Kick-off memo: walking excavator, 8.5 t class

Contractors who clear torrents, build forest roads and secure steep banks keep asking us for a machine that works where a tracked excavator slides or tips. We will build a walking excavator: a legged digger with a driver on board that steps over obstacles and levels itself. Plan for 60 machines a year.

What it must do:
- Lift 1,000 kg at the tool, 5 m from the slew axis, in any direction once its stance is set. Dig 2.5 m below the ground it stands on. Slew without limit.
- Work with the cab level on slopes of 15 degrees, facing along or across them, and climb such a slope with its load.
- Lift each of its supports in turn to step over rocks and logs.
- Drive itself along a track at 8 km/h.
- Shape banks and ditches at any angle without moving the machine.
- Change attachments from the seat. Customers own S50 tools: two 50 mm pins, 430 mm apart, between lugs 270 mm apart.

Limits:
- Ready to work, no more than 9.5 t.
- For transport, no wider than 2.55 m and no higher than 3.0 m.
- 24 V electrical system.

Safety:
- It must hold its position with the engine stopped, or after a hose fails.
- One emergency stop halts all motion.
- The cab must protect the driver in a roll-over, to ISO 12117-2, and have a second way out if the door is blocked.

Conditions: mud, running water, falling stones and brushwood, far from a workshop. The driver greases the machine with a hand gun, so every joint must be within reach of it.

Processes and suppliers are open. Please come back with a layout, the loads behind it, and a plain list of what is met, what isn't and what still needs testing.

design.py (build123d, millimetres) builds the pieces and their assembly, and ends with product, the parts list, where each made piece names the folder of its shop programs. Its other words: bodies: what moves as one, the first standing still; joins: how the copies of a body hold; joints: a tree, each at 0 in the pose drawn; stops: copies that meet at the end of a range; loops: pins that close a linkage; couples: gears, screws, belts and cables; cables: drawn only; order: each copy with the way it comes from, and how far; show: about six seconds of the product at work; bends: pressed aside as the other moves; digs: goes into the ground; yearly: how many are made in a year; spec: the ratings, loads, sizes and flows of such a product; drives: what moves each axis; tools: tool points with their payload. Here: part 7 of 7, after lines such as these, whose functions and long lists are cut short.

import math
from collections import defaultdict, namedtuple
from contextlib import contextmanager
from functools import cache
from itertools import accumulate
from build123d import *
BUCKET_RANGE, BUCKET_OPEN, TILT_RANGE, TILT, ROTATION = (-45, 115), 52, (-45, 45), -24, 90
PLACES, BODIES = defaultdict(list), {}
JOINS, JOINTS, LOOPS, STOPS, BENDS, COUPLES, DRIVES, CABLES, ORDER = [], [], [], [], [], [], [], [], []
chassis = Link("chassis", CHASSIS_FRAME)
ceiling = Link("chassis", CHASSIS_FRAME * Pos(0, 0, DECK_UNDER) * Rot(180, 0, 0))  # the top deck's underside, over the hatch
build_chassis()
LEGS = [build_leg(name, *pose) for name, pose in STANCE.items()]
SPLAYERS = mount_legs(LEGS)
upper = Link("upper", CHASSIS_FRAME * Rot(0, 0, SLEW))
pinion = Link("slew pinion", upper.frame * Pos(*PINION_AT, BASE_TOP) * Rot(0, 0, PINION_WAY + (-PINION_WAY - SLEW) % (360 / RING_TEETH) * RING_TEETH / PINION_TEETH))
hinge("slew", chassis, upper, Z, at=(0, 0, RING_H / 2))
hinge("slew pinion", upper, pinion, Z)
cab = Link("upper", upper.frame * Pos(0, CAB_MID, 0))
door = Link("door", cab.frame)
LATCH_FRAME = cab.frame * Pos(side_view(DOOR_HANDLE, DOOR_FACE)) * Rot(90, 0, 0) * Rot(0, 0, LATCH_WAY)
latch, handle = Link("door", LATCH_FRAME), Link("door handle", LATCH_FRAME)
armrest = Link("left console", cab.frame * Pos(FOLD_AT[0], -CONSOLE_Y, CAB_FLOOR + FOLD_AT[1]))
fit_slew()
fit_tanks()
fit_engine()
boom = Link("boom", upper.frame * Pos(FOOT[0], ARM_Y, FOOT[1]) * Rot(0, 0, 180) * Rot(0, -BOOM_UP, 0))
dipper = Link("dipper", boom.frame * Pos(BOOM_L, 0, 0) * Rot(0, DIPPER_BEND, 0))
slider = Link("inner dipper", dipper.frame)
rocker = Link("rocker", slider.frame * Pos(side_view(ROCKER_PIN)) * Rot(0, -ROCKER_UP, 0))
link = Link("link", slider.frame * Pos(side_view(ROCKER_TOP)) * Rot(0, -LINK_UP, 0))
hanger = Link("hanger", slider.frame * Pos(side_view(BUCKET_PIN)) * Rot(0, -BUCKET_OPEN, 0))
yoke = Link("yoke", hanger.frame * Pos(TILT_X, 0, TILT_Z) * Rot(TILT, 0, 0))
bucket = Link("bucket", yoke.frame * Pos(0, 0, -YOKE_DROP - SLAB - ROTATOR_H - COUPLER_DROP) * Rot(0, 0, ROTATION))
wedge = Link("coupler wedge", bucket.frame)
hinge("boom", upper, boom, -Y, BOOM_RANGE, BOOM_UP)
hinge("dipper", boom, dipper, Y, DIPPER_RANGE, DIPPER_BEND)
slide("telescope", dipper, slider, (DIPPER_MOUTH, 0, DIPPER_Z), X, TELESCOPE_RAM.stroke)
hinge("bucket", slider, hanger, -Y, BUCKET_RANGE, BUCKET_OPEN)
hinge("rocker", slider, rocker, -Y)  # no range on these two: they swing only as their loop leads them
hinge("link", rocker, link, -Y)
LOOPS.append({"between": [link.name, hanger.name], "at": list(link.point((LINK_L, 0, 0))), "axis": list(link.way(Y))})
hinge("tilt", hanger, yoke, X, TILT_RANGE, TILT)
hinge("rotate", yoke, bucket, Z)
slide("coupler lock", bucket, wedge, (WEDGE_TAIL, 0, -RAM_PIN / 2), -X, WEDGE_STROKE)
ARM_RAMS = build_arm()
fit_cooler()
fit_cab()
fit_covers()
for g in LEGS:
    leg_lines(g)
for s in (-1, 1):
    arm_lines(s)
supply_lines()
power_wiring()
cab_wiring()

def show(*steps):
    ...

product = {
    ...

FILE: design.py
    #   24 V, 55 A from the alternator and two 70 Ah batteries in series. 12 mm cables (35 mm2) pass the 150 A isolator to the starter; the frame is the return,
    #     with a cable of that size from an earth bolt to the batteries, and from another to the engine, which stands on rubber.
    #   24 V logic, 10 A fuse: engine control, display, consoles, pedals and the sensors, on one CAN bus with the driver boards and the tool valve.
    #   24 V coils, 40 A safety relay: four driver boards (each makes its own 3.3 V) and the tool valve, 0.75 A a coil, 9 A a board at most. Each coil lies between a half bridge
    #     and a shunt to ground; its current is regulated, and a short shuts the bridge off. The stop button, the armrests' lockout and the display, which lets go when a board reports
    #     a current that it didn't command or a pair of position sensors disagrees, lie in the relay's coil circuit; when it drops, all spools centre, the holding valves shut, and the spring brakes of the wheels and the slew close.
    #   24 V cab, 25 A fuse: three work lights, wiper, horn, blower and the seat's compressor and heater, switched in the right console, by 7 mm cables; the seat's switch lies in the lockout.
    # From the fuse box, a supply cable runs to each of engine, upper controller, cab, slip ring and arm; a 7 mm CAN cable runs beside it, from the upper controller.
    # Upper boards: slew, boom, dipper, telescope, bucket, the tool's and the legs' supply (two coils each) and two pilot valves, one for the wheels' brakes and one for the slew's, by three 10 mm looms to the main valve; the travel pump, by a fourth.
    # Chassis boards, through the slip ring: splay, lift and steer of four legs (24 coils, four 10 mm looms).
    # Tool valve, with its own driver: tilt and rotator (two coils each) and the coupler's lock; a 6 mm cable to the rotator's sensor and, through the rotator's slip ring, on to the lock's.
    # Sensors: the logic rail passes the slip ring to the sensor hub, from which a 7 mm cable (24 V at 2 A, ground and CAN) in each leg reaches its three cylinders and the wheel's speed sensor;
    #   the two cables along the arm reach its four cylinders and the tilt actuator;
    #   their short branches are left out
    # Oil: the work pump, led by the load-sensing line, feeds the main valve, and through it the tool valve and the legs' valves; the travel pump's closed circuit feeds the four wheels;
    #   the gear pump's oil turns the fan and goes back through the cooler. Case drains, two-speed lines, the charge air's hoses and the fuel's return are left out
    # Air and coolant: the engine draws outside air from ahead of the cooler's baffle; the cab draws its own from under the spoiler, and warms it with the engine's coolant.
    "cables": CABLES,  # hoses and ducts too
    "order": ORDER,
    "digs": BODIES["bucket"] + BODIES["coupler wedge"],
    "spec": {"grams": 8_500_000,
             "volts": 24},
    # It lifts one wheel at a time, with the arm as a counterweight; for the downhill leg that bears most, the bucket props it as a fifth foot.
    "show": show(
        (1.1, {"slew": 75, "boom": -25, "dipper": -35, "telescope": 700, "bucket": 30, "tilt": -TILT, "rotate": -ROTATION}),
        (0.5, {"boom": -46, "dipper": -25}),
        (0.5, {"rear left lift": -25, "rear left splay": 25, "rear left steer": 10, "rear left wheel": 180}),
        (0.4, {"rear left lift": 0, "rear left splay": 0, "rear left steer": 0, "rear left wheel": 360}),
        (0.8, {"boom": -36, "dipper": 0, "telescope": 450, "bucket": -70}),
        (0.5, {"boom": 0, "dipper": -15, "telescope": 0}),
        (0.5, {"rear right lift": -12, "rear right splay": -30, "rear right steer": -15, "rear right wheel": 180}),
        (0.4, {"rear right lift": 0, "rear right splay": 0, "rear right steer": 0, "rear right wheel": 360}),
        (0.8, {"slew": 160, "front right lift": -4, "front right splay": 20, "front right steer": 15, "front right wheel": 180}),
        (0.7, {"slew": 250, "bucket": 45, "front right lift": 0, "front right splay": 0, "front right steer": 0, "front right wheel": 360}),
        (0.5, {"front left lift": -11, "front left splay": 35, "front left steer": 30, "front left wheel": 180}),
        (0.4, {"front left lift": 0, "front left splay": 0, "front left steer": 0, "front left wheel": 360}),
        (0.8, {"slew": 360, "dipper": 0, "bucket": 0, "tilt": 0, "rotate": 0}),
    ),
}
